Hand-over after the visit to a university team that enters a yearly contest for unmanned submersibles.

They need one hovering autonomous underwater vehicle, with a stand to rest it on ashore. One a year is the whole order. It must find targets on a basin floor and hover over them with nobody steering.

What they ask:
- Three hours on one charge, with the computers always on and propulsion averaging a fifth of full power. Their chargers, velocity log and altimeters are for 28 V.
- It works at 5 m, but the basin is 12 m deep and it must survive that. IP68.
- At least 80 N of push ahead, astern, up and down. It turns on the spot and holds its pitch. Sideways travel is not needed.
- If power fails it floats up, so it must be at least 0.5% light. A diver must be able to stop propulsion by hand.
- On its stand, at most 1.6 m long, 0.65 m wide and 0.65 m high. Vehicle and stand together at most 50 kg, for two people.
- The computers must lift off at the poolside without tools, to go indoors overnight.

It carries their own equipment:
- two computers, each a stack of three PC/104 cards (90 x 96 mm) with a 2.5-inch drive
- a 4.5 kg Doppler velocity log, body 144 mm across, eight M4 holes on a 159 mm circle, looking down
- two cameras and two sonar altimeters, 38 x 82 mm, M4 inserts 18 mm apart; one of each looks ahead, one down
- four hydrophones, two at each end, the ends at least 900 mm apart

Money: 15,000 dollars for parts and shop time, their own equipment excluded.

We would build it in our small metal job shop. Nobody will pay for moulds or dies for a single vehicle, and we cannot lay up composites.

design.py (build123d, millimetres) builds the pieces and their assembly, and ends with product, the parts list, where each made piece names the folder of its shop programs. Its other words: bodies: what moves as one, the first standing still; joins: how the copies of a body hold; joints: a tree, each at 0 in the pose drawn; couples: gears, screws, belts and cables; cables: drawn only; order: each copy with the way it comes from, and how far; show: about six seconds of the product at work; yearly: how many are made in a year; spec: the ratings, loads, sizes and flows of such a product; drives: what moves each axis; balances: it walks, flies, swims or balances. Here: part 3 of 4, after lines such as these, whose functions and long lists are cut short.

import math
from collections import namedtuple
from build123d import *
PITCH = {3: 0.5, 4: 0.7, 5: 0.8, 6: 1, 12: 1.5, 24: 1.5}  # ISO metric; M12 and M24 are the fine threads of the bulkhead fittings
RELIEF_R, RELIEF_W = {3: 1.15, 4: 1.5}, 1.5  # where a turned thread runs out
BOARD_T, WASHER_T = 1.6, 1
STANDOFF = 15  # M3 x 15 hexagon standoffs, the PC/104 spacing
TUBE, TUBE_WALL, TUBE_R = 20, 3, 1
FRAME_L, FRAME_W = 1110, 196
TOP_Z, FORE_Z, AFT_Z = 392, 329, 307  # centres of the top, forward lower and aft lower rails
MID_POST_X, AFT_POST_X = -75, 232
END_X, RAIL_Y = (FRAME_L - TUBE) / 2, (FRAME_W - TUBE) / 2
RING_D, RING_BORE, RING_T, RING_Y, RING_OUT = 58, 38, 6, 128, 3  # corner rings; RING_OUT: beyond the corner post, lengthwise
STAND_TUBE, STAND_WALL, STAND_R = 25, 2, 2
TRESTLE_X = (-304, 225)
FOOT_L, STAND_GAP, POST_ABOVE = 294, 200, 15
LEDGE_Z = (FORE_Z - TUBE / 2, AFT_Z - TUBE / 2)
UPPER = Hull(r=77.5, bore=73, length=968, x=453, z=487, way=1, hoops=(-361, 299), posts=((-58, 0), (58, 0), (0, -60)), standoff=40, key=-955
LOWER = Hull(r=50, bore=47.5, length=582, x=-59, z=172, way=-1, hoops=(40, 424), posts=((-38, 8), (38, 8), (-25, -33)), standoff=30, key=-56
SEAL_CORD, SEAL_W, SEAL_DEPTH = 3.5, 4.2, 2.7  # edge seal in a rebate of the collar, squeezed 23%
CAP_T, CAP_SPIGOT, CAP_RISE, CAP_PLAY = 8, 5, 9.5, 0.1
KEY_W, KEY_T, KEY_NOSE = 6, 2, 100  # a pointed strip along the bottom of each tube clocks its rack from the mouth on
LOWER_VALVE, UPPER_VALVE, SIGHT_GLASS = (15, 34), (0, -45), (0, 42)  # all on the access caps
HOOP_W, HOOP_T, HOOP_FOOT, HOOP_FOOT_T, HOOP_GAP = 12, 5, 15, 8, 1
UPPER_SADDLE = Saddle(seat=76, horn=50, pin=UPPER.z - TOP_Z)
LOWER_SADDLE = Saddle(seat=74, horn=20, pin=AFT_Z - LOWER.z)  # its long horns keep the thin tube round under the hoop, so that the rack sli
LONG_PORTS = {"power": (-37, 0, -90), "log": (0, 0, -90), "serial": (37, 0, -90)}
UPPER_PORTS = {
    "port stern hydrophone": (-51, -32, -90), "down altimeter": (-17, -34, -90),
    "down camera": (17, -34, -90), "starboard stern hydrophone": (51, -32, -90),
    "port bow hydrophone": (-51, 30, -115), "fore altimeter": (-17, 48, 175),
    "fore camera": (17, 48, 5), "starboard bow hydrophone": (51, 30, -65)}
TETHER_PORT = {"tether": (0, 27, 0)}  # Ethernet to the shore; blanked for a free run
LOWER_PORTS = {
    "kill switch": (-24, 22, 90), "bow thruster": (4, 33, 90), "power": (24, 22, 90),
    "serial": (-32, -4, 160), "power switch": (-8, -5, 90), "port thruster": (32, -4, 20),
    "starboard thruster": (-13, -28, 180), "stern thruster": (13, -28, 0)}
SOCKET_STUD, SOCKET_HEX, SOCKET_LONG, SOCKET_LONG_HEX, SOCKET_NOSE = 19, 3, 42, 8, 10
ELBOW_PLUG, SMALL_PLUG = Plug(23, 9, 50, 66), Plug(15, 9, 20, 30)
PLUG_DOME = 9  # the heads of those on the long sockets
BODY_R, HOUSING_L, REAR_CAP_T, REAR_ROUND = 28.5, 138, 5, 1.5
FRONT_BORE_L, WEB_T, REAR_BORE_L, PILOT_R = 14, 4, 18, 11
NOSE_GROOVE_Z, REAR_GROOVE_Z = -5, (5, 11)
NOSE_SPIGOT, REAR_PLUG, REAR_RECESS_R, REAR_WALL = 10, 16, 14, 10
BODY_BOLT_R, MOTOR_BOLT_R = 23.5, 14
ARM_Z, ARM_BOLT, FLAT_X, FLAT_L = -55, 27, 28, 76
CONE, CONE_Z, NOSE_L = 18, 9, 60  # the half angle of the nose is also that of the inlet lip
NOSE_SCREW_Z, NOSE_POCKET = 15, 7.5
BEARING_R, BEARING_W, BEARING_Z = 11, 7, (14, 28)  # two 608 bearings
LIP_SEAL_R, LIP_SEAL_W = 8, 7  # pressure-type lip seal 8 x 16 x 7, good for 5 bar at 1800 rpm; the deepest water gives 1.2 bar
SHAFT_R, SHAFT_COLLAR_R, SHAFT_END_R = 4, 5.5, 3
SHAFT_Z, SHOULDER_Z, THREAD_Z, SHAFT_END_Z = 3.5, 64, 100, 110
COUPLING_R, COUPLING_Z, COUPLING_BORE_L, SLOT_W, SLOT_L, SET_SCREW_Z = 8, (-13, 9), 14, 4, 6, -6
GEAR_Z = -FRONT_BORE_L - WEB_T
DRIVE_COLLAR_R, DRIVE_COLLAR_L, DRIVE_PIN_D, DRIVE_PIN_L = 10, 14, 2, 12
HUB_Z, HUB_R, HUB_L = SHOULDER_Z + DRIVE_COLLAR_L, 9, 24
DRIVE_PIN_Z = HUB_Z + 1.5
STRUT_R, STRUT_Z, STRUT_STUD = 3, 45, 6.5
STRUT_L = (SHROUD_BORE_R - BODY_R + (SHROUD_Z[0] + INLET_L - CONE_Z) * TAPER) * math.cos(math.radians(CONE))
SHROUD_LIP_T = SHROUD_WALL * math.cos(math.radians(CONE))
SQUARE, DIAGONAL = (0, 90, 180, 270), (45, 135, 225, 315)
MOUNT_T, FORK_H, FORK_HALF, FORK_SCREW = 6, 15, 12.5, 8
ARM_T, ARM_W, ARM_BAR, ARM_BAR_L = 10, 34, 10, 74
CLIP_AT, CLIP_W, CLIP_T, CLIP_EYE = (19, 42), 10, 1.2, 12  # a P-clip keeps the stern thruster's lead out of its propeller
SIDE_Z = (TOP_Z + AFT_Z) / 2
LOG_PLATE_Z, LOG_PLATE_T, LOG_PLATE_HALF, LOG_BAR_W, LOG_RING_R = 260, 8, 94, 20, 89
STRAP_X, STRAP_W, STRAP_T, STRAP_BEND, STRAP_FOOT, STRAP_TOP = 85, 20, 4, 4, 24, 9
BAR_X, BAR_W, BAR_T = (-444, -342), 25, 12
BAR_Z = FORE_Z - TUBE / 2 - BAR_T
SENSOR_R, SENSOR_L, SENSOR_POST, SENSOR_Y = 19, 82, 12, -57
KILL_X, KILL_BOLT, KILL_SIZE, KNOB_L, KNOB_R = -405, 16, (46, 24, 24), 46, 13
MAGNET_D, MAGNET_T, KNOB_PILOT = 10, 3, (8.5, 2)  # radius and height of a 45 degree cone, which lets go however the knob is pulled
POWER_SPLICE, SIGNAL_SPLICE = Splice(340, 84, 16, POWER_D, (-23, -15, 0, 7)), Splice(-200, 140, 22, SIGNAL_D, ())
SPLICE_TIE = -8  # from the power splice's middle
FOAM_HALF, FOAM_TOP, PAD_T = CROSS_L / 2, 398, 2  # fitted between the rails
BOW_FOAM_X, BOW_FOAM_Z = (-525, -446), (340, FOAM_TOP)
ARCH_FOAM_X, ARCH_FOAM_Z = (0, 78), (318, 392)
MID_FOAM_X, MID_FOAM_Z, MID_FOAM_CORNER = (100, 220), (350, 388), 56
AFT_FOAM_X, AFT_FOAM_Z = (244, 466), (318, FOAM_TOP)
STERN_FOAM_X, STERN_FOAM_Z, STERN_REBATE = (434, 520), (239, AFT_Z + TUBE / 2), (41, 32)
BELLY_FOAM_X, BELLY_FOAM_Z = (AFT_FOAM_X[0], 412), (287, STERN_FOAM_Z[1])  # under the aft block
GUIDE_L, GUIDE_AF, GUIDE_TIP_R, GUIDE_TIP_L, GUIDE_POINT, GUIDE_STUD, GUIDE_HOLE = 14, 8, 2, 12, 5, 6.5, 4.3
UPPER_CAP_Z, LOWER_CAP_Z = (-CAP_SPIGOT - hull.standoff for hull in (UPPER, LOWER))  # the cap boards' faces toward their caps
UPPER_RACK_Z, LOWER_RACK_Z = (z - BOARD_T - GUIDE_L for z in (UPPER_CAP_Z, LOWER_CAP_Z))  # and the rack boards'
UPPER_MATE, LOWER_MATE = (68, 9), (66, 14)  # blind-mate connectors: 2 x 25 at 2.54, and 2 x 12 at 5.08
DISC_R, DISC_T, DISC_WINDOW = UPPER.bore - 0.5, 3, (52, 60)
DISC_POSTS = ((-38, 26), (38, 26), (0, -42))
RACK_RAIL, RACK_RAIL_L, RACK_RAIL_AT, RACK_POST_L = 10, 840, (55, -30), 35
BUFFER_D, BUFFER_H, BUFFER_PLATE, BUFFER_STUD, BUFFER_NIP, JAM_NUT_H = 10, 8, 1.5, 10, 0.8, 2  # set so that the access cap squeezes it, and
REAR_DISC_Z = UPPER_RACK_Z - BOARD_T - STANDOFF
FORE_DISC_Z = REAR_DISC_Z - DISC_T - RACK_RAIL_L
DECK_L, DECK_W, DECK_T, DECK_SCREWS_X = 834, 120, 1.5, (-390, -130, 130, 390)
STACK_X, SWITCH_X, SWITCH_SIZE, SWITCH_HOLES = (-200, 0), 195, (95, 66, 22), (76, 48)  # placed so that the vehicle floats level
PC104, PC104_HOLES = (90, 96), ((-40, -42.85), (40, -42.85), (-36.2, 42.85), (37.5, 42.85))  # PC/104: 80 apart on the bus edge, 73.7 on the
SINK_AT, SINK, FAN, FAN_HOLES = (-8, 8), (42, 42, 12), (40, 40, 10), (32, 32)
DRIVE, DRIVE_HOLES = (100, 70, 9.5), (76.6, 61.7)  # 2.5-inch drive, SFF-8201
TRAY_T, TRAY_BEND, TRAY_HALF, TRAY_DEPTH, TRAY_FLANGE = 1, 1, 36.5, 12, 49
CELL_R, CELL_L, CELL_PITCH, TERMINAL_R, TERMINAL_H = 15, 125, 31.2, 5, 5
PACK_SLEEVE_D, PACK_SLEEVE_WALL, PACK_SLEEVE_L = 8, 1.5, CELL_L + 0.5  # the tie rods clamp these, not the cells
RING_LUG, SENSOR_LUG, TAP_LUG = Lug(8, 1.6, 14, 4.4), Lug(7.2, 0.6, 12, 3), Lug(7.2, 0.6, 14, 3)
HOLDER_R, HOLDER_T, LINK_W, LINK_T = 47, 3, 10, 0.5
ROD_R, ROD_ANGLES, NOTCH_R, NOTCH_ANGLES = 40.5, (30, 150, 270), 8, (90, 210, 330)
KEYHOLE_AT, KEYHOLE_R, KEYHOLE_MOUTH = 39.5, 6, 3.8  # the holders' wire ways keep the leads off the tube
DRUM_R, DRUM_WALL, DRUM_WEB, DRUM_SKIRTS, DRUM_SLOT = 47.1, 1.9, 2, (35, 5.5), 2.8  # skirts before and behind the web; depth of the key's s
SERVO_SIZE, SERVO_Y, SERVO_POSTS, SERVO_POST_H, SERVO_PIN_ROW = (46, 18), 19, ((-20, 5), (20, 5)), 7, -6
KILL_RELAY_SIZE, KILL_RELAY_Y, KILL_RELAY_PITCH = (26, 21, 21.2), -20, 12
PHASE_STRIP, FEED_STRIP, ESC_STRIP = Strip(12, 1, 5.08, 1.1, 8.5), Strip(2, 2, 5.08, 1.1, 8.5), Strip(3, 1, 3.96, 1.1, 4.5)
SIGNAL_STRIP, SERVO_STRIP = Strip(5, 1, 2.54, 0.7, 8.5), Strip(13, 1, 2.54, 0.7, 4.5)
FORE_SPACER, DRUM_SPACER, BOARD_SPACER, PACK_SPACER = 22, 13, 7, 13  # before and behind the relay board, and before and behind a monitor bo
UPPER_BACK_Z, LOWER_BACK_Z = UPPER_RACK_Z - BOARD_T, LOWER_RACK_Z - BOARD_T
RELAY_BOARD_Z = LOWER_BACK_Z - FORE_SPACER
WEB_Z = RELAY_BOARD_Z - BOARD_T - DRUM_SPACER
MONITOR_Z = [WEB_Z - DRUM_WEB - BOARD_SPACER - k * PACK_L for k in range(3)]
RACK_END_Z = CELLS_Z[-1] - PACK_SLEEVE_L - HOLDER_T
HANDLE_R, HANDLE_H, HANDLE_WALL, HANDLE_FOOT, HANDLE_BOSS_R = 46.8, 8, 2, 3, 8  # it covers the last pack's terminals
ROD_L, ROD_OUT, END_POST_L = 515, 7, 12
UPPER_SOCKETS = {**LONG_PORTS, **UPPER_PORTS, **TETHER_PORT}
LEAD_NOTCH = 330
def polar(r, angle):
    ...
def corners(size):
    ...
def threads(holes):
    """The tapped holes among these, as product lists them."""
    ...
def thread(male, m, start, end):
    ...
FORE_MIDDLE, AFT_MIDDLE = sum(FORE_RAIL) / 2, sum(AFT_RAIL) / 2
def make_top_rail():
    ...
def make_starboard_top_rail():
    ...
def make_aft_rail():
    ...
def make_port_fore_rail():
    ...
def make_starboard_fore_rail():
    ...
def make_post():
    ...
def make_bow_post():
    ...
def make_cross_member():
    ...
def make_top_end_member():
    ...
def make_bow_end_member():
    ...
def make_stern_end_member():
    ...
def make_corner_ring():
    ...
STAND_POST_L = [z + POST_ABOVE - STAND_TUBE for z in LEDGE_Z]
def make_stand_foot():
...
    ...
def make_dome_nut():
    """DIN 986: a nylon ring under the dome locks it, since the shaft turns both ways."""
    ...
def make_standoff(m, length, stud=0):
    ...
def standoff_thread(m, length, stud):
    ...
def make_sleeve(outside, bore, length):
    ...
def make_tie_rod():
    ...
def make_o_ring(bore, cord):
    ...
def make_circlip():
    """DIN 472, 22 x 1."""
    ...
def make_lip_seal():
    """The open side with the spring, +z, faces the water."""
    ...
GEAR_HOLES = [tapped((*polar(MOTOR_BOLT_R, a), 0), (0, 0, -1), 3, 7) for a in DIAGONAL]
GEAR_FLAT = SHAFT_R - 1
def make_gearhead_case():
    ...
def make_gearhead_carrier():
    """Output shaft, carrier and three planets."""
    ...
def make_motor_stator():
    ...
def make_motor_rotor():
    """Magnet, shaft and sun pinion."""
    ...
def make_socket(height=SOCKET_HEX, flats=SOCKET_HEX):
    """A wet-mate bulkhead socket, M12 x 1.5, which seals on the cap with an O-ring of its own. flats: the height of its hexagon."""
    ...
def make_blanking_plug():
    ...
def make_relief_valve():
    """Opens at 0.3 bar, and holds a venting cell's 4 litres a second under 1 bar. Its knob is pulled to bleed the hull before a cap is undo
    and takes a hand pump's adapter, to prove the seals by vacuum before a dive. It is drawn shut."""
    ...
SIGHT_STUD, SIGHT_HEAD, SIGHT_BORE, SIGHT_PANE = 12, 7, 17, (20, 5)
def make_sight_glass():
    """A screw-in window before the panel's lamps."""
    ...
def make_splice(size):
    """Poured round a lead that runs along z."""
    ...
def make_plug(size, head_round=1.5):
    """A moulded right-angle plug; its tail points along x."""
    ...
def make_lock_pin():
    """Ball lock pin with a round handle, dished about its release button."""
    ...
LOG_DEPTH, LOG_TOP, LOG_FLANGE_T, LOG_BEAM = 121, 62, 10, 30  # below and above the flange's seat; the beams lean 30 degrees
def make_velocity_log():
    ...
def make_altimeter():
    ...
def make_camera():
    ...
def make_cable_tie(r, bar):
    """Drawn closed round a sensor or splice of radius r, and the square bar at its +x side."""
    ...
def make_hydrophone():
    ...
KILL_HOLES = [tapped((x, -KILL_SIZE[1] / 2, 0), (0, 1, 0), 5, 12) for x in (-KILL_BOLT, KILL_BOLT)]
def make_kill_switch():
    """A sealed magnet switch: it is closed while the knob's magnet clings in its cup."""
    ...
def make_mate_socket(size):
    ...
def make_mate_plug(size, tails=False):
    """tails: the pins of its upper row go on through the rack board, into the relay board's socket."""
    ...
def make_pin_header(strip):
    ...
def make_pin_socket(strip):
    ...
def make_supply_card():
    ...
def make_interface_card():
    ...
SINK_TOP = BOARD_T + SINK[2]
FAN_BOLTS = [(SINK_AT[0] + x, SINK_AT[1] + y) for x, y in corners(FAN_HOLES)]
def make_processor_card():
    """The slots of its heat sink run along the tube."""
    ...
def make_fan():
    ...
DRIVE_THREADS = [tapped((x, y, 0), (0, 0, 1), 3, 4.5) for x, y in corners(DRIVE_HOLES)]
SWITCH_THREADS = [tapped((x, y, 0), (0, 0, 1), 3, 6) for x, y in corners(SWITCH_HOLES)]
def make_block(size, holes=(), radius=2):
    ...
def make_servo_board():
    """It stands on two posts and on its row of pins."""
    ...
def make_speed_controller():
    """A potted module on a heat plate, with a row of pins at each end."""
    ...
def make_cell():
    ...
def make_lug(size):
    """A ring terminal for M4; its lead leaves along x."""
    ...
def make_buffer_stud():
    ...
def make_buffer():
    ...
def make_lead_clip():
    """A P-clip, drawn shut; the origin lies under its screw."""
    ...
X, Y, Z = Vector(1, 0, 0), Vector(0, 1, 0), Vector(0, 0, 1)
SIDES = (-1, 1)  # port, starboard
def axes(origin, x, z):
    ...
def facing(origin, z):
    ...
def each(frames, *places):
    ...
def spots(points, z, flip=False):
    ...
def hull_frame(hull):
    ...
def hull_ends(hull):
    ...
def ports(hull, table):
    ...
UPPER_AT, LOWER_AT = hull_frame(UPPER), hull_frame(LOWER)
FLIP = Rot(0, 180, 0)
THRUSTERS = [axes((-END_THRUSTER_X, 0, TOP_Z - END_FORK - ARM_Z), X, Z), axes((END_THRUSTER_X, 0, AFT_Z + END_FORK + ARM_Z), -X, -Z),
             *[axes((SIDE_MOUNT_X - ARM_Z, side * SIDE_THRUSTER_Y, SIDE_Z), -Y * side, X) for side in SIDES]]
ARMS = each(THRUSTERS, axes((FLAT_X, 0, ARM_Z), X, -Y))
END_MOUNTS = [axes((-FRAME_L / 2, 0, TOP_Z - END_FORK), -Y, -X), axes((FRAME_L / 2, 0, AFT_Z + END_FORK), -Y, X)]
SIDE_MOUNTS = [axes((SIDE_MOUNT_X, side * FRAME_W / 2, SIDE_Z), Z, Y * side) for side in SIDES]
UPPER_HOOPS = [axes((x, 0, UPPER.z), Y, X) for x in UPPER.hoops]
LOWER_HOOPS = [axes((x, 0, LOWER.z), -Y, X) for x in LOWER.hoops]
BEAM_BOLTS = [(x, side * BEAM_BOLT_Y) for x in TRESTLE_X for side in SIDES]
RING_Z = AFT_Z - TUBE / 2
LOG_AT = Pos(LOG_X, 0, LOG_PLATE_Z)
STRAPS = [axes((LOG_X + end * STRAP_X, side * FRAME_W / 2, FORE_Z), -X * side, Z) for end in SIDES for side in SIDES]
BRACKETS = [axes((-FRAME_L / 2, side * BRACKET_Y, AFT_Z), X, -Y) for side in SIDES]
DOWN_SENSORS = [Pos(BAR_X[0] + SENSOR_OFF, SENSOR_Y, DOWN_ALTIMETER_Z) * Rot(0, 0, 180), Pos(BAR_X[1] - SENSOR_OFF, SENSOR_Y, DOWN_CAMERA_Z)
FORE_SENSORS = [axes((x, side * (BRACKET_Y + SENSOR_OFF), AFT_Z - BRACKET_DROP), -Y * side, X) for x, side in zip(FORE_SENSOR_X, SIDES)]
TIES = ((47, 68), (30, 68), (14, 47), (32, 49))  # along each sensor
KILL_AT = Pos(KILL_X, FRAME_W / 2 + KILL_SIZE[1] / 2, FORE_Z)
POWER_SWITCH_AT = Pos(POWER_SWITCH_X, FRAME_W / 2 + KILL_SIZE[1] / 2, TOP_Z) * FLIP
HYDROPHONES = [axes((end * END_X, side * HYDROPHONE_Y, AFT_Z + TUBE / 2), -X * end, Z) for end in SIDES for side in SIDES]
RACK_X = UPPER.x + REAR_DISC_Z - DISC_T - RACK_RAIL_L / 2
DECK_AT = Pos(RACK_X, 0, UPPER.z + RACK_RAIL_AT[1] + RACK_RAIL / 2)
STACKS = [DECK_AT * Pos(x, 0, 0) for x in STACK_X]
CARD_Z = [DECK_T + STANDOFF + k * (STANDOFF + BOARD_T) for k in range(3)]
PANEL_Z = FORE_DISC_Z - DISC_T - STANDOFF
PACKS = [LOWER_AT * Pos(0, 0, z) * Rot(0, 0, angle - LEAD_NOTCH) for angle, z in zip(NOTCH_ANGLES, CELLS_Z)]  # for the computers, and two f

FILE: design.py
MONITORS = [LOWER_AT * Pos(0, 0, z) * Rot(0, 0, angle - 90) for angle, z in zip(NOTCH_ANGLES, MONITOR_Z)]
LINKS = [(k, k + 1) for k in range(6)]  # the cells in series; even links lie forward, odd ones aft


def on_terminal(cell, aft, toward):
    """On a cell's terminal, in its pack's axes: z points off the cell, x toward that place."""
    return axes((*CELLS[cell], -CELL_L - TERMINAL_H if aft else TERMINAL_H), Vector(*toward) - Vector(*CELLS[cell]), -Z if aft else Z)


LINK_AT = [on_terminal(a, a % 2, CELLS[b]) * Pos(CELL_PITCH / 2, 0, 0) for a, b in LINKS]
TAP_NOTCHES = {2: 210, 4: 90, 6: 330}  # the aft taps, by cell, come forward through these
PLUS_AT, MINUS_AT = Pos(*CELLS[-1], TERMINAL_H) * Rot(0, 0, LEAD_NOTCH - 90), on_terminal(0, True, polar(1, LEAD_NOTCH))
TAP_AT = [on_terminal(b, a % 2, polar(KEYHOLE_AT, TAP_NOTCHES[b]) if a % 2 else polar(10, -60 * b - 90)) * Pos(0, 0, LINK_T) for a, b in LINKS]
THERMISTOR_AT = on_terminal(0, False, polar(1, 120)) * Pos(0, 0, LINK_T)
TERMINAL_SEATS = [*each([THERMISTOR_AT, *TAP_AT], Pos(0, 0, TAP_LUG.t)), *each(LINK_AT[1:], Pos(-CELL_PITCH / 2, 0, LINK_T)),
                  MINUS_AT * Pos(0, 0, RING_LUG.t), PLUS_AT * Pos(0, 0, LINK_T)]
RACK_POSTS = each([UPPER_AT], *spots(RACK_RAILS, FORE_DISC_Z - DISC_T, True))
ROD_POSTS = each([LOWER_AT], *spots(RODS, RACK_END_Z - HANDLE_FOOT, True))
BUFFERS = [hull_frame(hull) * place for hull, posts, seat in ((UPPER, RACK_RAILS, 0), (LOWER, RODS, CAP_SPIGOT))  # on the pocket's floor, and on the spigot
           for place in spots(posts, seat - hull.length + BUFFER_H - BUFFER_NIP)]
CLIP = END_MOUNTS[1] * Pos(*CLIP_AT, MOUNT_T)
VALVES = [hull_ends(hull)[1] * Pos(*place, CAP_T) for hull, place in ((UPPER, UPPER_VALVE), (LOWER, LOWER_VALVE))]
WINDOW = hull_ends(UPPER)[1] * Pos(*SIGHT_GLASS, CAP_T)
UNDER_CAP = Pos(0, 0, -CAP_T - CAP_SPIGOT) * FLIP
SPLICES = [axes((size.x, -RAIL_Y, z + (TUBE + size.d) / 2), -Z, X) for size, z in ((POWER_SPLICE, AFT_Z), (SIGNAL_SPLICE, FORE_Z))]


def key_place(hull):
    return hull_frame(hull) * axes((0, -math.sqrt(hull.bore ** 2 - KEY_W ** 2 / 4), 0), Z, Y)


AT = {
    "Stand foot": [Pos(x, 0, STAND_TUBE / 2) * Rot(0, 0, 90) for x in TRESTLE_X],
    "Fore stand post": [axes((TRESTLE_X[0], side * (STAND_GAP + STAND_TUBE) / 2, STAND_TUBE + STAND_POST_L[0] / 2), Z, X) for side in SIDES],
    "Aft stand post": [axes((TRESTLE_X[1], side * (STAND_GAP + STAND_TUBE) / 2, STAND_TUBE + STAND_POST_L[1] / 2), Z, X) for side in SIDES],
    "Stand ledge": [axes((x, side * (STAND_GAP - STAND_TUBE) / 2, z - STAND_TUBE / 2), Y, Z) for x, z in zip(TRESTLE_X, LEDGE_Z) for side in SIDES],
    "Stand beam": [Pos(sum(TRESTLE_X) / 2, 0, 1.5 * STAND_TUBE)],
    "Beam sleeve": spots(BEAM_BOLTS, STAND_TUBE + STAND_WALL),
    "Beam bolt": spots(BEAM_BOLTS, STAND_TUBE - STAND_WALL, True),
    "Beam nut": spots(BEAM_BOLTS, 2 * STAND_TUBE),
    "Top rail": [Pos(0, -RAIL_Y, TOP_Z)],
    "Starboard top rail": [Pos(0, RAIL_Y, TOP_Z)],
    "Aft rail": [Pos(AFT_MIDDLE, side * RAIL_Y, AFT_Z) for side in SIDES],
    "Port fore rail": [Pos(FORE_MIDDLE, -RAIL_Y, FORE_Z)],
    "Starboard fore rail": [Pos(FORE_MIDDLE, RAIL_Y, FORE_Z)],
    "Post": [axes((x, side * RAIL_Y, SIDE_Z), Z, X * side) * Rot(0 if x < END_X else 90 * side, 0, 0) for side in SIDES for x in (MID_POST_X, AFT_POST_X, END_X)],
    "Bow post": [axes((-END_X, side * RAIL_Y, SIDE_Z - TUBE / 2), Z, X * side) for side in SIDES],
    "Cross member": [axes((x, 0, z), Y, Z) for x, z in ((MID_POST_X, TOP_Z), (AFT_POST_X, TOP_Z), (AFT_POST_X, AFT_Z))],
    "Top end member": [axes((end * END_X, 0, TOP_Z), Y, Z) for end in SIDES],
    "Bow end member": [axes((-END_X, 0, AFT_Z), Y, Z)],
    "Stern end member": [axes((END_X, 0, AFT_Z), Y, Z)],
    "Corner ring": [axes((end * (END_X + RING_OUT), side * RING_Y, RING_Z - RING_T * (end != side)), X * end, -Z * end * side) for end in SIDES for side in SIDES],
    "End mount": END_MOUNTS,
    "Side mount": SIDE_MOUNTS,
    "Mount bolt": each(END_MOUNTS, *spots(END_MOUNT_BOLTS, MOUNT_T)) + each(SIDE_MOUNTS, *spots(SIDE_MOUNT_BOLTS, MOUNT_T)),
    "Mount nut": each(END_MOUNTS, *spots(END_MOUNT_BOLTS, -TUBE, True)) + each(SIDE_MOUNTS, *spots(SIDE_MOUNT_BOLTS, -TUBE, True)),
    "Fork screw": each(END_MOUNTS + SIDE_MOUNTS, *[facing(h["at"], X) for h in FORK_HOLES[:2]]),
    "Lead clip": [CLIP],
    "Clip screw": [CLIP * Pos(0, 0, 2 * CLIP_T)],
    "End arm": ARMS[:2],
    "Side arm": ARMS[2:],
    "Arm screw": each(THRUSTERS, *[facing((FLAT_X + ARM_BAR, 0, z), X) for z in MOUNT_HOLES_Z]),
    "Housing": THRUSTERS,
    "Rear cap": each(THRUSTERS, Pos(0, 0, -HOUSING_L)),
    "Rear cap screw": each(THRUSTERS, *spots([polar(BODY_BOLT_R, a) for a in SQUARE], -HOUSING_L - REAR_CAP_T, True)),
    "Thruster O-ring": each(THRUSTERS, *[Pos(0, 0, z - HOUSING_L) for z in REAR_GROOVE_Z], Pos(0, 0, NOSE_GROOVE_Z)),
    "Thruster socket": each(THRUSTERS, axes((0, 0, -HOUSING_L - REAR_CAP_T), X, -Z)),
    "Thruster socket nut": each(THRUSTERS, Pos(0, 0, REAR_WALL - HOUSING_L - REAR_CAP_T)),
    "Thruster plug": each(THRUSTERS, axes((0, 0, -HOUSING_L - REAR_CAP_T - SOCKET_HEX), X, -Z)),
    **dict.fromkeys(("Gearhead case", "Gearhead carrier", "Motor stator", "Motor rotor"), each(THRUSTERS, Pos(0, 0, GEAR_Z))),
    "Motor screw": each(THRUSTERS, *spots([polar(MOTOR_BOLT_R, a) for a in DIAGONAL], -FRONT_BORE_L)),
    "Coupling": THRUSTERS,
    "Set screw": each(THRUSTERS, facing((GEAR_FLAT + 5, 0, SET_SCREW_Z), X)),
    "Nose": THRUSTERS,
    "Nose screw": each(THRUSTERS, *spots(NOSE_BOLTS, NOSE_SCREW_Z)),
    **dict.fromkeys(("Bearing outer ring", "Bearing inner ring"), each(THRUSTERS, *[Pos(0, 0, z) for z in BEARING_Z])),
    "Bearing spacer": each(THRUSTERS, Pos(0, 0, COLLAR_Z[0])),
    "Circlip": each(THRUSTERS, Pos(0, 0, BEARING_Z[0] - 1.05)),
    "Lip seal": each(THRUSTERS, Pos(0, 0, NOSE_L - LIP_SEAL_W - 0.5)),
    "Shaft": THRUSTERS,
    "Drive collar": each(THRUSTERS, Pos(0, 0, SHOULDER_Z)),
    "Drive pin": each(THRUSTERS, facing((-DRIVE_PIN_L / 2, 0, DRIVE_PIN_Z), X)),
    "Propeller": each(THRUSTERS, Pos(0, 0, HUB_Z)),
    "Propeller nut": each(THRUSTERS, Pos(0, 0, HUB_Z + HUB_L)),
    "Strut": each(THRUSTERS, *[on_cone(a) for a in DIAGONAL]),
    "Strut screw": each(THRUSTERS, *[on_cone(a, STRUT_L + SHROUD_LIP_T) for a in DIAGONAL]),
    "Shroud": THRUSTERS,
    "Upper tube": [UPPER_AT],
    "Lower tube": [LOWER_AT],
    "Upper key": [key_place(UPPER)],
    "Lower key": [key_place(LOWER)],
    "Upper collar": hull_ends(UPPER),
    "Lower collar": hull_ends(LOWER),
    "Upper seal": each(hull_ends(UPPER), Pos(0, 0, -SEAL_DEPTH / 2)),
    "Lower seal": each(hull_ends(LOWER), Pos(0, 0, -SEAL_DEPTH / 2)),
    "Upper connector cap": hull_ends(UPPER)[:1],
    "Upper access cap": hull_ends(UPPER)[1:],
    "Lower connector cap": hull_ends(LOWER)[:1],
    "Lower access cap": hull_ends(LOWER)[1:],
    "Cap screw": [place for hull in (UPPER, LOWER) for place in each(hull_ends(hull), *spots(cap_bolts(hull), CAP_T))],
    "Upper hoop": UPPER_HOOPS,
    "Upper saddle": UPPER_HOOPS,
    "Lower hoop": LOWER_HOOPS,
    "Lower saddle": LOWER_HOOPS,
    "Hoop screw": [frame * facing(Vector(h["at"]) + Y * HOOP_FOOT_T, Y) for frames, hull, seat in ((UPPER_HOOPS, UPPER, UPPER_SADDLE), (LOWER_HOOPS, LOWER, LOWER_SADDLE))
                   for frame in frames for h in hoop_holes(hull, seat)],
    "Lock pin": [axes((x, side * FRAME_W / 2, z), X, Y * side) for hull, z in ((UPPER, TOP_Z), (LOWER, AFT_Z)) for x in hull.hoops for side in SIDES],
    "Long socket": ports(UPPER, LONG_PORTS),
    "Long socket plug": each(ports(UPPER, LONG_PORTS), Pos(0, 0, SOCKET_LONG)),
    "Hull socket": ports(UPPER, {**UPPER_PORTS, **TETHER_PORT}) + ports(LOWER, LOWER_PORTS),
    "Hull plug": each(ports(UPPER, UPPER_PORTS) + ports(LOWER, LOWER_PORTS), Pos(0, 0, SOCKET_HEX)),
    "Blanking plug": each(ports(UPPER, TETHER_PORT), Pos(0, 0, SOCKET_HEX)),
    "Hull socket nut": each(ports(UPPER, UPPER_SOCKETS) + ports(LOWER, LOWER_PORTS), UNDER_CAP),
    "Relief valve": VALVES,
    "Valve nut": [VALVES[0] * Pos(0, 0, -CAP_T) * FLIP, VALVES[1] * UNDER_CAP],
    "Sight glass": [WINDOW],
    "Sight glass pane": [WINDOW],
    "Upper cap standoff": each([UPPER_AT], *spots(UPPER.posts, -CAP_SPIGOT, True)),
    "Lower cap standoff": each([LOWER_AT], *spots(LOWER.posts, -CAP_SPIGOT, True)),
    "Guide pin": each([UPPER_AT], *spots(UPPER.posts, UPPER_CAP_Z - BOARD_T)) + each([LOWER_AT], *spots(LOWER.posts, LOWER_CAP_Z - BOARD_T)),
    "Upper cap board": [UPPER_AT * Pos(0, 0, UPPER_CAP_Z) * FLIP],
    "Lower cap board": [LOWER_AT * Pos(0, 0, LOWER_CAP_Z) * FLIP],
    "Upper mate socket": [UPPER_AT * Pos(0, 0, UPPER_CAP_Z - BOARD_T) * FLIP],
    "Lower mate socket": [LOWER_AT * Pos(0, 0, LOWER_CAP_Z - BOARD_T) * FLIP],
    "Upper mate plug": [UPPER_AT * Pos(0, 0, UPPER_RACK_Z)],
    "Lower mate plug": [LOWER_AT * Pos(0, 0, LOWER_RACK_Z)],
    "Upper rack board": [UPPER_AT * Pos(0, 0, UPPER_RACK_Z - BOARD_T)],
    "Lower rack board": [LOWER_AT * Pos(0, 0, LOWER_RACK_Z - BOARD_T)],
    "Rack disc": [UPPER_AT * Pos(0, 0, z - DISC_T) for z in (REAR_DISC_Z, FORE_DISC_Z)],
    "Rack rail": [Pos(RACK_X, y, UPPER.z + z) for y, z in RACK_RAILS],
    "Rail screw": each([UPPER_AT], *spots(RACK_RAILS, REAR_DISC_Z)),
    "Rack post": RACK_POSTS,
    "Buffer nut": each(RACK_POSTS, Pos(0, 0, RACK_POST_L)) + each(ROD_POSTS, Pos(0, 0, END_POST_L)),
    "Buffer stud": BUFFERS,
    "Buffer": BUFFERS,
    "Conduit": each([UPPER_AT], *spots(CONDUITS, FORE_DISC_Z - DISC_T)),
    "Disc standoff": each([UPPER_AT], *spots(DISC_POSTS, REAR_DISC_Z), *spots(DISC_POSTS, FORE_DISC_Z - DISC_T, True)),
    "Disc nut": each([UPPER_AT], *spots(DISC_POSTS, REAR_DISC_Z - DISC_T, True), *spots(DISC_POSTS, FORE_DISC_Z)),
    "Board screw": each([UPPER_AT], *spots(DISC_POSTS, UPPER_RACK_Z), *spots(DISC_POSTS, PANEL_Z - BOARD_T, True)),
    "Panel board": [UPPER_AT * Pos(0, 0, PANEL_Z) * FLIP],
    "Rack deck": [DECK_AT],
    "Deck screw": each([DECK_AT], *spots(DECK_SCREWS, DECK_T)),
    "Drive tray": STACKS,
    "Hard drive": each(STACKS, Pos(0, 0, -TRAY_DEPTH)),
    "Drive screw": each(STACKS, *spots(corners(DRIVE_HOLES), -TRAY_DEPTH - TRAY_T, True)),
    "Tray screw": each(STACKS, *spots(PC104_HOLES, -TRAY_T, True)),
    "Stack foot": each(STACKS, *spots(PC104_HOLES, DECK_T)),
    "Stack standoff": each(STACKS, *[place for z in CARD_Z[:2] for place in spots(PC104_HOLES, z + BOARD_T)]),
    "Stack screw": each(STACKS, *spots(PC104_HOLES, CARD_Z[2] + BOARD_T)),
    **{card: each(STACKS, Pos(0, 0, z)) for card, z in zip(("Supply card", "Interface card", "Processor card"), CARD_Z)},
    "Fan": each(STACKS, Pos(*SINK_AT, CARD_Z[2] + SINK_TOP)),
    "Fan screw": each(STACKS, *spots(FAN_BOLTS, CARD_Z[2] + SINK_TOP + FAN[2])),
    "Network switch": [DECK_AT * Pos(SWITCH_X, 0, DECK_T)],
    "Switch screw": each([DECK_AT], *spots(SWITCH_BOLTS, 0, True)),
    "Tie rod": each([LOWER_AT], *spots(RODS, LOWER_RACK_Z + ROD_OUT)),
    "Rod nut": each([LOWER_AT], *spots(RODS, LOWER_RACK_Z)),
    "Rack handle": [LOWER_AT * Pos(0, 0, RACK_END_Z) * FLIP],
    "Rod post": ROD_POSTS,
    "Fore spacer": each([LOWER_AT], *spots(RODS, RELAY_BOARD_Z)),
    "Drum spacer": each([LOWER_AT], *spots(RODS, WEB_Z)),
    "Board spacer": each([LOWER_AT], *[place for z in MONITOR_Z for place in spots(RODS, z)]),
    "Pack spacer": each(PACKS, *spots(RODS, HOLDER_T)),
    "Controller drum": [LOWER_AT * Pos(0, 0, WEB_Z)],
    "Speed controller": each([LOWER_AT], *spots(ESCS, WEB_Z)),
    "Controller screw": each([LOWER_AT], *spots(ESC_SCREWS, WEB_Z - DRUM_WEB, True)),
    "Servo board": [LOWER_AT * Pos(0, SERVO_Y, LOWER_RACK_Z)],
    "Servo socket": [LOWER_AT * Pos(*SERVO_SOCKET, LOWER_RACK_Z)],
    "Servo screw": each([LOWER_AT], *spots(SERVO_BOLTS, LOWER_BACK_Z, True)),
    "Kill relay": [LOWER_AT * Pos(0, KILL_RELAY_Y, LOWER_BACK_Z) * FLIP],
    "Feed header": each([LOWER_AT], *spots(FEED_SOCKETS, LOWER_BACK_Z, True)),
    "Signal header": each([LOWER_AT], *each(spots(SIGNAL_SOCKETS, LOWER_BACK_Z, True), Rot(0, 0, 90))),
    "Relay board": [LOWER_AT * Pos(0, 0, RELAY_BOARD_Z - BOARD_T)],
    "Phase socket": [LOWER_AT * Pos(*PHASE_SOCKET, RELAY_BOARD_Z)],
    "Feed socket": each([LOWER_AT], *spots(FEED_SOCKETS, RELAY_BOARD_Z)),
    "Signal socket": each([LOWER_AT], *each(spots(SIGNAL_SOCKETS, RELAY_BOARD_Z), Rot(0, 0, 90))),
    "Controller socket": each([LOWER_AT], *spots(ESC_SOCKETS, RELAY_BOARD_Z - BOARD_T, True)),
    "Monitor board": each(MONITORS, FLIP),
    "Cell holder": each(PACKS, Pos(0, 0, 0), Pos(0, 0, -PACK_SLEEVE_L - HOLDER_T)),
    "Pack sleeve": each(PACKS, *spots(RODS, -PACK_SLEEVE_L)),
    "Cell": each(PACKS, *spots(CELLS, -CELL_L / 2)),
    "Cell link": each(PACKS, *LINK_AT),
    "Plus strap": each(PACKS, PLUS_AT),
    "Ring terminal": each(PACKS, MINUS_AT),
    "Tap terminal": each(PACKS, *TAP_AT),
    "Thermistor": each(PACKS, THERMISTOR_AT),
    "Terminal screw": each(PACKS, *TERMINAL_SEATS),
    "Log plate": [LOG_AT],
    "Velocity log": [LOG_AT * Pos(0, 0, LOG_PLATE_T)],
    "Log screw": each([LOG_AT], *spots(LOG_BOLTS, LOG_PLATE_T + LOG_FLANGE_T)),
    "Log strap": STRAPS,
    "Strap screw": each([LOG_AT], *spots(LOG_STRAPS, -STRAP_T, True)),
    "Strap washer": each(STRAPS, facing((0, -STRAP_T, 0), -Y), facing((0, TUBE, 0), Y)),
    "Strap bolt": each(STRAPS, facing((0, -STRAP_T - WASHER_T, 0), -Y)),
    "Strap nut": each(STRAPS, facing((0, TUBE + WASHER_T, 0), Y)),
    "Sensor bar": [Pos(x, 0, BAR_Z) for x in BAR_X],
    "Bar bolt": [Pos(x, side * RAIL_Y, BAR_Z) * FLIP for x in BAR_X for side in SIDES],
    "Bar nut": [Pos(x, side * RAIL_Y, FORE_Z + TUBE / 2) for x in BAR_X for side in SIDES],
    "Altimeter post": [Pos(BAR_X[0], SENSOR_Y, POST_TOP)],
    "Camera post": [Pos(BAR_X[1], SENSOR_Y, POST_TOP)],
    "Post screw": [Pos(x, SENSOR_Y, BAR_Z + BAR_T) for x in BAR_X],
    "Bow bracket": BRACKETS,
    "Bracket bolt": each(BRACKETS, facing((-SENSOR_POST, 0, 0), -X)),
    "Bracket nut": each(BRACKETS, facing((TUBE, 0, 0), X)),
    "Altimeter": [DOWN_SENSORS[0], FORE_SENSORS[0]],
    "Camera": [DOWN_SENSORS[1], FORE_SENSORS[1]],
    "Sensor screw": [sensor * facing((SENSOR_R + SENSOR_POST, 0, z), X) for sensor, pair in zip(DOWN_SENSORS + FORE_SENSORS, SENSOR_SCREWS) for z in pair],
    "Power splice": SPLICES[:1],
    "Signal splice": SPLICES[1:],
    "Rail tie": SPLICES[1:],
    "Splice tie": [SPLICES[0] * Pos(0, 0, SPLICE_TIE)],
    "Cable tie": [sensor * Pos(0, 0, z) for sensor, pair in zip(DOWN_SENSORS + FORE_SENSORS, TIES) for z in pair],
    "Hydrophone": HYDROPHONES,
    "Hydrophone screw": each(HYDROPHONES, Pos(0, 0, -TUBE) * FLIP),
    "Kill switch": [KILL_AT],
    "Power switch": [POWER_SWITCH_AT],
    "Kill switch screw": each([KILL_AT, POWER_SWITCH_AT], *[facing(Vector(h["at"]) - Y * TUBE, -Y) for h in KILL_HOLES]),
    "Kill knob": [KILL_AT * Pos(0, 0, -KILL_SIZE[2] / 2)],
    "Power key": [POWER_SWITCH_AT * Pos(0, 0, -KILL_SIZE[2] / 2)],
    "Magnet": each([KILL_AT, POWER_SWITCH_AT], Pos(0, 0, KNOB_PILOT[1] - MAGNET_T - KILL_SIZE[2] / 2)),
    "Bow foam": [Pos(sum(BOW_FOAM_X) / 2, 0, BOW_FOAM_Z[0])],
    "Arch foam": [Pos(sum(ARCH_FOAM_X) / 2, 0, ARCH_FOAM_Z[0])],
    "Mid foam": [Pos(MID_FOAM_X[0], 0, MID_FOAM_Z[0])],
    "Aft foam": [Pos(sum(AFT_FOAM_X) / 2, 0, AFT_FOAM_Z[0])],
    "Belly foam": [Pos(sum(BELLY_FOAM_X) / 2, 0, BELLY_FOAM_Z[0])],
    "Stern foam": [Pos(sum(STERN_FOAM_X) / 2, 0, STERN_FOAM_Z[0])],
    **{name: [Pos(sum(ends) / 2, 0, FOAM_TOP)] for name, ends in zip(("Bow pad", "Short pad", "Long pad"), PADS_X)},
}


def copies(piece, name):
    return [place * piece for place in AT[name]]


if __name__ == "__main__":
    assembly = Compound(children=[
        *copies(make_stand_foot(), "Stand foot"),  # Stand foot
        *copies(make_fore_stand_post(), "Fore stand post"),  # Fore stand post
        *copies(make_aft_stand_post(), "Aft stand post"),  # Aft stand post
        *copies(make_stand_ledge(), "Stand ledge"),  # Stand ledge
        *copies(make_stand_beam(), "Stand beam"),  # Stand beam
        *copies(make_beam_sleeve(), "Beam sleeve"),  # Beam sleeve
        *copies(make_socket_screw(5, 35), "Beam bolt"),  # Beam bolt
        *copies(make_nut(5, 1.5), "Beam nut"),  # Beam nut
        *copies(make_top_rail(), "Top rail"),  # Top rail
        *copies(make_starboard_top_rail(), "Starboard top rail"),  # Starboard top rail
        *copies(make_aft_rail(), "Aft rail"),  # Aft rail
        *copies(make_port_fore_rail(), "Port fore rail"),  # Port fore rail
        *copies(make_starboard_fore_rail(), "Starboard fore rail"),  # Starboard fore rail
        *copies(make_post(), "Post"),  # Post
        *copies(make_bow_post(), "Bow post"),  # Bow post
        *copies(make_cross_member(), "Cross member"),  # Cross member
        *copies(make_top_end_member(), "Top end member"),  # Top end member
        *copies(make_bow_end_member(), "Bow end member"),  # Bow end member
        *copies(make_stern_end_member(), "Stern end member"),  # Stern end member
        *copies(make_corner_ring(), "Corner ring"),  # Corner ring
        *copies(make_end_mount(), "End mount"),  # End mount

        *copies(make_side_mount(), "Side mount"),  # Side mount
        *copies(make_button_screw(5, 35), "Mount bolt"),  # Mount bolt
        *copies(make_nut(5, 1.5), "Mount nut"),  # Mount nut
        *copies(make_button_screw(4, 25), "Fork screw"),  # Fork screw
        *copies(make_lead_clip(), "Lead clip"),  # Lead clip
        *copies(make_button_screw(4, 8), "Clip screw"),  # Clip screw
        *copies(make_end_arm(), "End arm"),  # End arm
        *copies(make_side_arm(), "Side arm"),  # Side arm
        *copies(make_socket_screw(5, 16), "Arm screw"),  # Arm screw
        *copies(make_housing(), "Housing"),  # Housing
        *copies(make_rear_cap(), "Rear cap"),  # Rear cap
        *copies(make_countersunk_screw(), "Rear cap screw"),  # Rear cap screw
        *copies(make_o_ring(36, 2), "Thruster O-ring"),  # Thruster O-ring
        *copies(make_socket(), "Thruster socket"),  # Thruster socket
        *copies(make_nut(12), "Thruster socket nut"),  # Thruster socket nut
        *copies(make_plug(ELBOW_PLUG), "Thruster plug"),  # Thruster plug
        *copies(make_gearhead_case(), "Gearhead case"),  # Gearhead case
        *copies(make_gearhead_carrier(), "Gearhead carrier"),  # Gearhead carrier
        *copies(make_motor_stator(), "Motor stator"),  # Motor stator
        *copies(make_motor_rotor(), "Motor rotor"),  # Motor rotor
        *copies(make_socket_screw(3, 10), "Motor screw"),  # Motor screw
        *copies(make_coupling(), "Coupling"),  # Coupling
        *copies(make_set_screw(), "Set screw"),  # Set screw
        *copies(make_nose(), "Nose"),  # Nose
        *copies(make_socket_screw(3, 20), "Nose screw"),  # Nose screw
        *copies(make_sleeve(2 * BEARING_R, 12.6, BEARING_W), "Bearing outer ring"),  # Bearing outer ring
        *copies(make_sleeve(12.5, 2 * SHAFT_R, BEARING_W), "Bearing inner ring"),  # Bearing inner ring
        *copies(make_bearing_spacer(), "Bearing spacer"),  # Bearing spacer
        *copies(make_circlip(), "Circlip"),  # Circlip
        *copies(make_lip_seal(), "Lip seal"),  # Lip seal
        *copies(make_shaft(), "Shaft"),  # Shaft
        *copies(make_drive_collar(), "Drive collar"),  # Drive collar
        *copies(make_sleeve(DRIVE_PIN_D, 0, DRIVE_PIN_L), "Drive pin"),  # Drive pin
        *copies(make_propeller(), "Propeller"),  # Propeller
        *copies(make_dome_nut(), "Propeller nut"),  # Propeller nut
        *copies(make_strut(), "Strut"),  # Strut
        *copies(make_button_screw(3, 8), "Strut screw"),  # Strut screw
        *copies(make_shroud(), "Shroud"),  # Shroud
        *copies(make_upper_tube(), "Upper tube"),  # Upper tube
        *copies(make_lower_tube(), "Lower tube"),  # Lower tube
        *copies(make_upper_key(), "Upper key"),  # Upper key
        *copies(make_lower_key(), "Lower key"),  # Lower key
        *copies(make_upper_collar(), "Upper collar"),  # Upper collar
        *copies(make_lower_collar(), "Lower collar"),  # Lower collar
        *copies(make_o_ring(2 * seal_seat_r(UPPER), SEAL_CORD), "Upper seal"),  # Upper seal
        *copies(make_o_ring(2 * seal_seat_r(LOWER), SEAL_CORD), "Lower seal"),  # Lower seal
        *copies(make_upper_connector_cap(), "Upper connector cap"),  # Upper connector cap
        *copies(make_upper_access_cap(), "Upper access cap"),  # Upper access cap
        *copies(make_lower_connector_cap(), "Lower connector cap"),  # Lower connector cap
        *copies(make_lower_access_cap(), "Lower access cap"),  # Lower access cap
        *copies(make_socket_screw(4, 16), "Cap screw"),  # Cap screw
        *copies(make_upper_hoop(), "Upper hoop"),  # Upper hoop
        *copies(make_upper_saddle(), "Upper saddle"),  # Upper saddle
        *copies(make_lower_hoop(), "Lower hoop"),  # Lower hoop
        *copies(make_lower_saddle(), "Lower saddle"),  # Lower saddle
        *copies(make_socket_screw(4, 16), "Hoop screw"),  # Hoop screw
        *copies(make_lock_pin(), "Lock pin"),  # Lock pin
        *copies(make_socket(SOCKET_LONG, SOCKET_LONG_HEX), "Long socket"),  # Long socket
        *copies(make_plug(ELBOW_PLUG, PLUG_DOME), "Long socket plug"),  # Long socket plug
        *copies(make_socket(), "Hull socket"),  # Hull socket
        *copies(make_plug(SMALL_PLUG), "Hull plug"),  # Hull plug
        *copies(make_blanking_plug(), "Blanking plug"),  # Blanking plug
        *copies(make_nut(12), "Hull socket nut"),  # Hull socket nut
        *copies(make_relief_valve(), "Relief valve"),  # Relief valve
        *copies(make_nut(12), "Valve nut"),  # Valve nut
        *copies(make_sight_glass(), "Sight glass"),  # Sight glass
        *copies(make_sleeve(SIGHT_PANE[0], 0, SIGHT_PANE[1]), "Sight glass pane"),  # Sight glass pane
        *copies(make_standoff(3, UPPER.standoff, 6), "Upper cap standoff"),  # Upper cap standoff
        *copies(make_standoff(3, LOWER.standoff, 6), "Lower cap standoff"),  # Lower cap standoff
        *copies(make_guide_pin(), "Guide pin"),  # Guide pin
        *copies(make_upper_cap_board(), "Upper cap board"),  # Upper cap board
        *copies(make_lower_cap_board(), "Lower cap board"),  # Lower cap board
        *copies(make_mate_socket(UPPER_MATE), "Upper mate socket"),  # Upper mate socket
        *copies(make_mate_socket(LOWER_MATE), "Lower mate socket"),  # Lower mate socket
        *copies(make_mate_plug(UPPER_MATE), "Upper mate plug"),  # Upper mate plug
        *copies(make_mate_plug(LOWER_MATE, tails=True), "Lower mate plug"),  # Lower mate plug
        *copies(make_upper_rack_board(), "Upper rack board"),  # Upper rack board
        *copies(make_lower_rack_board(), "Lower rack board"),  # Lower rack board
        *copies(make_rack_disc(), "Rack disc"),  # Rack disc
        *copies(make_rack_rail(), "Rack rail"),  # Rack rail
        *copies(make_socket_screw(4, 10), "Rail screw"),  # Rail screw
        *copies(make_standoff(4, RACK_POST_L, 8), "Rack post"),  # Rack post
        *copies(make_nut(4, thin=JAM_NUT_H), "Buffer nut"),  # Buffer nut
        *copies(make_buffer_stud(), "Buffer stud"),  # Buffer stud
        *copies(make_buffer(), "Buffer"),  # Buffer
        *copies(make_conduit(), "Conduit"),  # Conduit
        *copies(make_standoff(3, STANDOFF, 6), "Disc standoff"),  # Disc standoff
        *copies(make_nut(3), "Disc nut"),  # Disc nut
        *copies(make_button_screw(3, 6), "Board screw"),  # Board screw
        *copies(make_panel_board(), "Panel board"),  # Panel board
        *copies(make_rack_deck(), "Rack deck"),  # Rack deck
        *copies(make_button_screw(3, 8), "Deck screw"),  # Deck screw
        *copies(make_drive_tray(), "Drive tray"),  # Drive tray
        *copies(make_block(DRIVE, DRIVE_THREADS), "Hard drive"),  # Hard drive
        *copies(make_button_screw(3, 4), "Drive screw"),  # Drive screw
        *copies(make_button_screw(3, 8), "Tray screw"),  # Tray screw
        *copies(make_standoff(3, STANDOFF), "Stack foot"),  # Stack foot
        *copies(make_standoff(3, STANDOFF, 6), "Stack standoff"),  # Stack standoff
        *copies(make_button_screw(3, 6), "Stack screw"),  # Stack screw
        *copies(make_supply_card(), "Supply card"),  # Supply card
        *copies(make_interface_card(), "Interface card"),  # Interface card
        *copies(make_processor_card(), "Processor card"),  # Processor card
        *copies(make_fan(), "Fan"),  # Fan
        *copies(make_button_screw(3, 16), "Fan screw"),  # Fan screw
        *copies(make_block(SWITCH_SIZE, SWITCH_THREADS), "Network switch"),  # Network switch
        *copies(make_button_screw(3, 6), "Switch screw"),  # Switch screw
        *copies(make_tie_rod(), "Tie rod"),  # Tie rod
        *copies(make_nut(4, 1.8), "Rod nut"),  # Rod nut
        *copies(make_rack_handle(), "Rack handle"),  # Rack handle
        *copies(make_standoff(4, END_POST_L), "Rod post"),  # Rod post
        *copies(make_sleeve(8, 4.3, FORE_SPACER), "Fore spacer"),  # Fore spacer
        *copies(make_sleeve(8, 4.3, DRUM_SPACER), "Drum spacer"),  # Drum spacer
        *copies(make_sleeve(8, 4.3, BOARD_SPACER), "Board spacer"),  # Board spacer
        *copies(make_sleeve(8, 4.3, PACK_SPACER), "Pack spacer"),  # Pack spacer
        *copies(make_controller_drum(), "Controller drum"),  # Controller drum
        *copies(make_speed_controller(), "Speed controller"),  # Speed controller
        *copies(make_button_screw(3, 6), "Controller screw"),  # Controller screw
        *copies(make_servo_board(), "Servo board"),  # Servo board
        *copies(make_pin_socket(SERVO_STRIP), "Servo socket"),  # Servo socket
        *copies(make_button_screw(3, 6), "Servo screw"),  # Servo screw
        *copies(make_block(KILL_RELAY_SIZE), "Kill relay"),  # Kill relay
        *copies(make_pin_header(FEED_STRIP), "Feed header"),  # Feed header
        *copies(make_pin_header(SIGNAL_STRIP), "Signal header"),  # Signal header
        *copies(make_relay_board(), "Relay board"),  # Relay board
        *copies(make_pin_socket(PHASE_STRIP), "Phase socket"),  # Phase socket
        *copies(make_pin_socket(FEED_STRIP), "Feed socket"),  # Feed socket
        *copies(make_pin_socket(SIGNAL_STRIP), "Signal socket"),  # Signal socket
        *copies(make_pin_socket(ESC_STRIP), "Controller socket"),  # Controller socket
        *copies(make_monitor_board(), "Monitor board"),  # Monitor board
        *copies(make_cell_holder(), "Cell holder"),  # Cell holder
        *copies(make_cell(), "Cell"),  # Cell
        *copies(make_pack_sleeve(), "Pack sleeve"),  # Pack sleeve
        *copies(make_cell_link(), "Cell link"),  # Cell link
        *copies(make_plus_strap(), "Plus strap"),  # Plus strap
        *copies(make_lug(RING_LUG), "Ring terminal"),  # Ring terminal
        *copies(make_lug(TAP_LUG), "Tap terminal"),  # Tap terminal
        *copies(make_lug(SENSOR_LUG), "Thermistor"),  # Thermistor
        *copies(make_button_screw(4, 6), "Terminal screw"),  # Terminal screw
        *copies(make_log_plate(), "Log plate"),  # Log plate
        *copies(make_velocity_log(), "Velocity log"),  # Velocity log
        *copies(make_socket_screw(4, 16), "Log screw"),  # Log screw
        *copies(make_log_strap(), "Log strap"),  # Log strap
        *copies(make_button_screw(5, 12), "Strap screw"),  # Strap screw
        *copies(make_sleeve(10, 5.3, WASHER_T), "Strap washer"),  # Strap washer
        *copies(make_button_screw(5, 35), "Strap bolt"),  # Strap bolt
        *copies(make_nut(5, 1.5), "Strap nut"),  # Strap nut
        *copies(make_sensor_bar(), "Sensor bar"),  # Sensor bar
        *copies(make_button_screw(5, 40), "Bar bolt"),  # Bar bolt
        *copies(make_nut(5, 1.5), "Bar nut"),  # Bar nut
        *copies(make_altimeter_post(), "Altimeter post"),  # Altimeter post
        *copies(make_camera_post(), "Camera post"),  # Camera post
        *copies(make_button_screw(5, 20), "Post screw"),  # Post screw
        *copies(make_bow_bracket(), "Bow bracket"),  # Bow bracket
        *copies(make_button_screw(5, 40), "Bracket bolt"),  # Bracket bolt
        *copies(make_nut(5, 1.5), "Bracket nut"),  # Bracket nut
        *copies(make_altimeter(), "Altimeter"),  # Altimeter
        *copies(make_camera(), "Camera"),  # Camera
        *copies(make_button_screw(4, 20), "Sensor screw"),  # Sensor screw
        *copies(make_splice(POWER_SPLICE), "Power splice"),  # Power splice
        *copies(make_splice(SIGNAL_SPLICE), "Signal splice"),  # Signal splice
        *copies(make_cable_tie(SIGNAL_SPLICE.d / 2, TUBE), "Rail tie"),  # Rail tie
        *copies(make_cable_tie(POWER_SPLICE.d / 2, TUBE), "Splice tie"),  # Splice tie
        *copies(make_cable_tie(SENSOR_R, SENSOR_POST), "Cable tie"),  # Cable tie
        *copies(make_hydrophone(), "Hydrophone"),  # Hydrophone
        *copies(make_button_screw(5, 30), "Hydrophone screw"),  # Hydrophone screw
        *copies(make_kill_switch(), "Kill switch"),  # Kill switch
        *copies(make_kill_switch(), "Power switch"),  # Power switch
        *copies(make_button_screw(5, 30), "Kill switch screw"),  # Kill switch screw
        *copies(make_kill_knob(), "Kill knob"),  # Kill knob
        *copies(make_kill_knob(), "Power key"),  # Power key
        *copies(make_sleeve(MAGNET_D, 0, MAGNET_T), "Magnet"),  # Magnet
        *copies(make_bow_foam(), "Bow foam"),  # Bow foam
        *copies(make_arch_foam(), "Arch foam"),  # Arch foam
        *copies(make_mid_foam(), "Mid foam"),  # Mid foam
        *copies(make_aft_foam(), "Aft foam"),  # Aft foam
        *copies(make_belly_foam(), "Belly foam"),  # Belly foam
        *copies(make_stern_foam(), "Stern foam"),  # Stern foam
        *copies(make_bow_pad(), "Bow pad"),  # Bow pad
        *copies(make_short_pad(), "Short pad"),  # Short pad
        *copies(make_long_pad(), "Long pad"),  # Long pad
    ])


# ================================================================ pieces
ALUMINIUM, SHEET, STEEL, SS316, LAMINATE, FR4 = "aluminium 6061-T6", "aluminium 5052-H32", "mild steel S235", "stainless steel 316", "phenolic laminate", "FR4"
RED, ROSE, DARK, CLEAR_ANODISED = "#8f1c2c anodised aluminium", "#b23a52 anodised aluminium", "#333034 anodised aluminium", "anodised aluminium"
WHITE, BLACK, BARE, GREEN, CREAM, RUBBER = "white paint", "black paint", "aluminium", "green plastic", "#eadcc0 foam", "black rubber"
STAINLESS, NITRILE = {"material": SS316, "finish": "stainless steel"}, {"material": "rubber NBR", "finish": RUBBER}
GEAR_MOTOR = "brushless planetary gearbox motor 36 mm, 28 V 150 W, 4.9 : 1, 1800 rpm, 0.7 N m"
SIGHT_PLUG = "sight glass plug M24 x 1.5, 17 mm window, with face O-ring, 10 bar"
STUD = [thread(True, 12, (0, 0, 0), (0, 0, -SOCKET_STUD))]
RUBBER_FOOT = "rubber foot with stud 10 x 8, M4 x 10, 4 kg"


def made(folder, material, finish, **more):
    return {"folder": folder, "material": material, "finish": finish, **more}


def unit(name, material, finish, grams, **more):
    return {"bought": name, "material": material, "finish": finish, "grams": grams, **more}


def standoff(m, length, grams, stud=0):
    depth = standoff_thread(m, length, stud)
    ends = [thread(False, m, (0, 0, length), (0, 0, length - depth))]
    if stud:
        ends.insert(0, thread(True, m, (0, 0, -1.5 * PITCH[m]), (0, 0, -stud)))
        name = f"male-female hexagon standoff M{m} x {length} + {stud}, {NUT[m][0]} across flats, brass"
    else:
        ends.insert(0, thread(False, m, (0, 0, 0), (0, 0, depth)))
        name = f"hexagon standoff M{m} x {length}, female-female, {NUT[m][0]} across flats, brass"
    return unit(name, "brass", "brass", grams, threads=ends)


def connector(kind, strip, amps, grams):
    return unit(f"board-to-board {kind}, {strip.rows} x {strip.columns} at {strip.pitch}, {amps} A a pin", "PBT", "black plastic", grams)


REED_SWITCH = unit("hermetic reed switch with a magnetic stainless steel cup for its key, 100 V 1 A", "stainless steel 430", "black paint", 90, threads=threads(KILL_HOLES))
BULKHEAD_NUT = unit("bulkhead nut M12 x 1.5, 15 across flats, 5 high, brass", "brass", "brass", 3.7, threads=[thread(False, 12, (0, 0, 0), (0, 0, NUT[12][1]))])
CABLE_TIE = unit("cable tie 3.6 x 200, nylon, 180 N", "pa66", "black plastic", 1, flexible=True)
PIECES = {
    "Stand foot": made("stand_foot", STEEL, BLACK),
    "Fore stand post": made("fore_stand_post", STEEL, BLACK),
    "Aft stand post": made("aft_stand_post", STEEL, BLACK),
    "Stand ledge": made("stand_ledge", STEEL, BLACK),
    "Stand beam": made("stand_beam", STEEL, BLACK),
    "Beam sleeve": made("beam_sleeve", STEEL, "zinc steel"),
    "Beam bolt": {"bought": "ISO4762 M5x35", **STAINLESS},
    "Beam nut": {"bought": "ISO7040 M5", **STAINLESS},
    "Top rail": made("top_rail", ALUMINIUM, RED),
    "Starboard top rail": made("starboard_top_rail", ALUMINIUM, RED),
    "Aft rail": made("aft_rail", ALUMINIUM, RED),
    "Port fore rail": made("port_fore_rail", ALUMINIUM, RED),
    "Starboard fore rail": made("starboard_fore_rail", ALUMINIUM, RED),
    "Post": made("post", ALUMINIUM, RED),
    "Bow post": made("bow_post", ALUMINIUM, RED),
    "Cross member": made("cross_member", ALUMINIUM, RED),
    "Top end member": made("top_end_member", ALUMINIUM, RED),
    "Bow end member": made("bow_end_member", ALUMINIUM, RED),
    "Stern end member": made("stern_end_member", ALUMINIUM, RED),
    "Corner ring": made("corner_ring", ALUMINIUM, RED),
    "End mount": made("end_mount", ALUMINIUM, RED, threads=threads(END_MOUNT_HOLES)),
    "Side mount": made("side_mount", ALUMINIUM, RED),
    "Mount bolt": {"bought": "ISO7380 M5x35", **STAINLESS},
    "Mount nut": {"bought": "ISO7040 M5", **STAINLESS},
    "Fork screw": {"bought": "ISO7380 M4x25", **STAINLESS},
    "Lead clip": unit("nylon P-clip 8 mm, 10 wide, M4, black", "pa6", "black plastic", 0.75, flexible=True),
    "Clip screw": {"bought": "ISO7380 M4x8", **STAINLESS},
    "End arm": made("end_arm", ALUMINIUM, DARK),
    "Side arm": made("side_arm", ALUMINIUM, DARK),
    "Arm screw": {"bought": "ISO4762 M5x16", **STAINLESS},
    "Housing": made("housing", ALUMINIUM, ROSE),
    "Rear cap": made("rear_cap", ALUMINIUM, ROSE),
    "Rear cap screw": {"bought": "ISO10642 M3x12", **STAINLESS},
    "Thruster O-ring": {"bought": "ORING 36x2", **NITRILE},
    "Thruster socket": unit("wet-mate bulkhead socket M12 x 1.5, 3 pins, 300 V 10 A, with face O-ring", "brass", RUBBER, 28, threads=STUD),
    "Thruster socket nut": BULKHEAD_NUT,
    "Thruster plug": unit("wet-mate right-angle plug, 3 pins, keyed, 300 V 10 A", "rubber CR", RUBBER, 50),
    "Gearhead case": unit(GEAR_MOTOR, "steel", "steel", 105, threads=threads(GEAR_HOLES)),
    "Gearhead carrier": unit(GEAR_MOTOR, "steel", "steel", 55),
    "Motor stator": unit(GEAR_MOTOR, "steel", "black paint", 235),
    "Motor rotor": unit(GEAR_MOTOR, "steel", "steel", 80),
    "Motor screw": {"bought": "ISO4762 M3x10", **STAINLESS},
    "Coupling": made("coupling", SS316, "stainless steel"),
    "Set screw": {"bought": "ISO4026 M4x5", **STAINLESS},
    "Nose": made("nose", ALUMINIUM, ROSE, threads=threads(NOSE_HOLES)),
    "Nose screw": {"bought": "ISO4762 M3x20", **STAINLESS},
    "Bearing outer ring": {"bought": "BEARING 608", "material": "stainless steel 420"},  # sealed on both sides
    "Bearing inner ring": {"bought": "BEARING 608", "material": "stainless steel 420"},
    "Bearing spacer": made("bearing_spacer", ALUMINIUM, BARE),
    "Circlip": unit("bore circlip DIN 472 22 x 1, groove 23 x 1.1", "spring steel", "blackened spring steel", 1),
    # The seal goes on heel first, over a fitting cone; the bore between it and the bearings is packed with waterproof grease.
    "Lip seal": unit("pressure rotary shaft seal 8 x 16 x 7, type BABSL, 5 bar at 1800 rpm, nbr, stainless spring", "rubber NBR", RUBBER, 2.5),
    "Shaft": made("shaft", SS316, "stainless steel", threads=[thread(True, 6, (0, 0, THREAD_Z), (0, 0, SHAFT_END_Z))]),
    "Drive collar": made("drive_collar", SS316, "stainless steel"),
    "Drive pin": {"bought": "ISO2338 2x12", **STAINLESS},
    "Propeller": made("propeller", "brass C360", "polished brass"),
    "Propeller nut": unit("self-locking dome nut DIN 986 M6, with nylon insert", "stainless steel 316", "stainless steel", 4.5, threads=[thread(False, 6, (0, 0, 0), (0, 0, 9))]),
    "Strut": made("strut", SS316, "stainless steel", threads=[thread(True, 4, (0, 0, -RELIEF_W), (0, 0, -STRUT_STUD)), *threads(STRUT_HOLES)]),
    "Strut screw": {"bought": "ISO7380 M3x8", **STAINLESS},
    "Shroud": made("shroud", ALUMINIUM, ROSE),
    "Upper tube": made("upper_tube", LAMINATE, WHITE),
    "Lower tube": made("lower_tube", LAMINATE, WHITE),
    "Upper key": made("upper_key", "ABS", "white plastic"),
    "Lower key": made("lower_key", "ABS", "white plastic"),
    "Upper collar": made("upper_collar", ALUMINIUM, WHITE),
    "Lower collar": made("lower_collar", ALUMINIUM, WHITE),
    "Upper seal": {"bought": "ORING 142x3.5", **NITRILE},  # both seals are drawn stretched onto their caps
    "Lower seal": {"bought": "ORING 92x3.5", **NITRILE},
    "Upper connector cap": made("upper_connector_cap", ALUMINIUM, RED),
    "Upper access cap": made("upper_access_cap", ALUMINIUM, RED, threads=threads(UPPER_ACCESS_HOLES)),
    "Lower connector cap": made("lower_connector_cap", ALUMINIUM, RED),
    "Lower access cap": made("lower_access_cap", ALUMINIUM, RED),
    "Cap screw": {"bought": "ISO4762 M4x16", **STAINLESS},
    "Upper hoop": made("upper_hoop", ALUMINIUM, RED),
    "Upper saddle": made("upper_saddle", ALUMINIUM, RED),
    "Lower hoop": made("lower_hoop", ALUMINIUM, RED),
    "Lower saddle": made("lower_saddle", ALUMINIUM, RED),
    "Hoop screw": {"bought": "ISO4762 M4x16", **STAINLESS},
    "Lock pin": unit("button-head quick-release ball lock pin 6 x 30, stainless", "stainless steel 304", "stainless steel", 22),
    "Long socket": unit("wet-mate bulkhead socket M12 x 1.5, long body, 8 pins, 300 V 10 A, with face O-ring", "brass", "gloss black plastic", 70, threads=STUD),
    "Long socket plug": unit("wet-mate right-angle plug, 8 pins, keyed, 300 V 10 A", "rubber CR", RUBBER, 50),
    "Hull socket": unit("wet-mate bulkhead socket M12 x 1.5, 3 to 8 pins, 300 V 10 A, with face O-ring", "brass", RUBBER, 28, threads=STUD),
    "Hull plug": unit("wet-mate micro right-angle plug, 3 to 8 pins, keyed, 300 V 10 A", "rubber CR", RUBBER, 15),
    "Blanking plug": unit("wet-mate micro dummy plug, 4 pins, keyed", "rubber CR", RUBBER, 4),
    "Hull socket nut": BULKHEAD_NUT,
    "Relief valve": unit("subsea pressure relief valve M12 x 1.5, bore 8, opens at 0.3 bar, with bleed knob, vacuum test port and face O-ring", "aluminium", DARK, 18, threads=STUD),
    "Valve nut": BULKHEAD_NUT,
    "Sight glass": unit(SIGHT_PLUG, "aluminium", CLEAR_ANODISED, 18, threads=[thread(True, 24, (0, 0, 0), (0, 0, -SIGHT_STUD))]),
    "Sight glass pane": unit(SIGHT_PLUG, "glass", "clear", 4),
    "Upper cap standoff": standoff(3, UPPER.standoff, 8.8, stud=6),
    "Lower cap standoff": standoff(3, LOWER.standoff, 6.6, stud=6),
    "Guide pin": made("guide_pin", "brass C360", "brass", threads=[thread(True, 3, (0, 0, RELIEF_W), (0, 0, GUIDE_STUD))]),
    "Upper cap board": made("upper_cap_board", FR4, GREEN),
    "Lower cap board": made("lower_cap_board", FR4, GREEN),
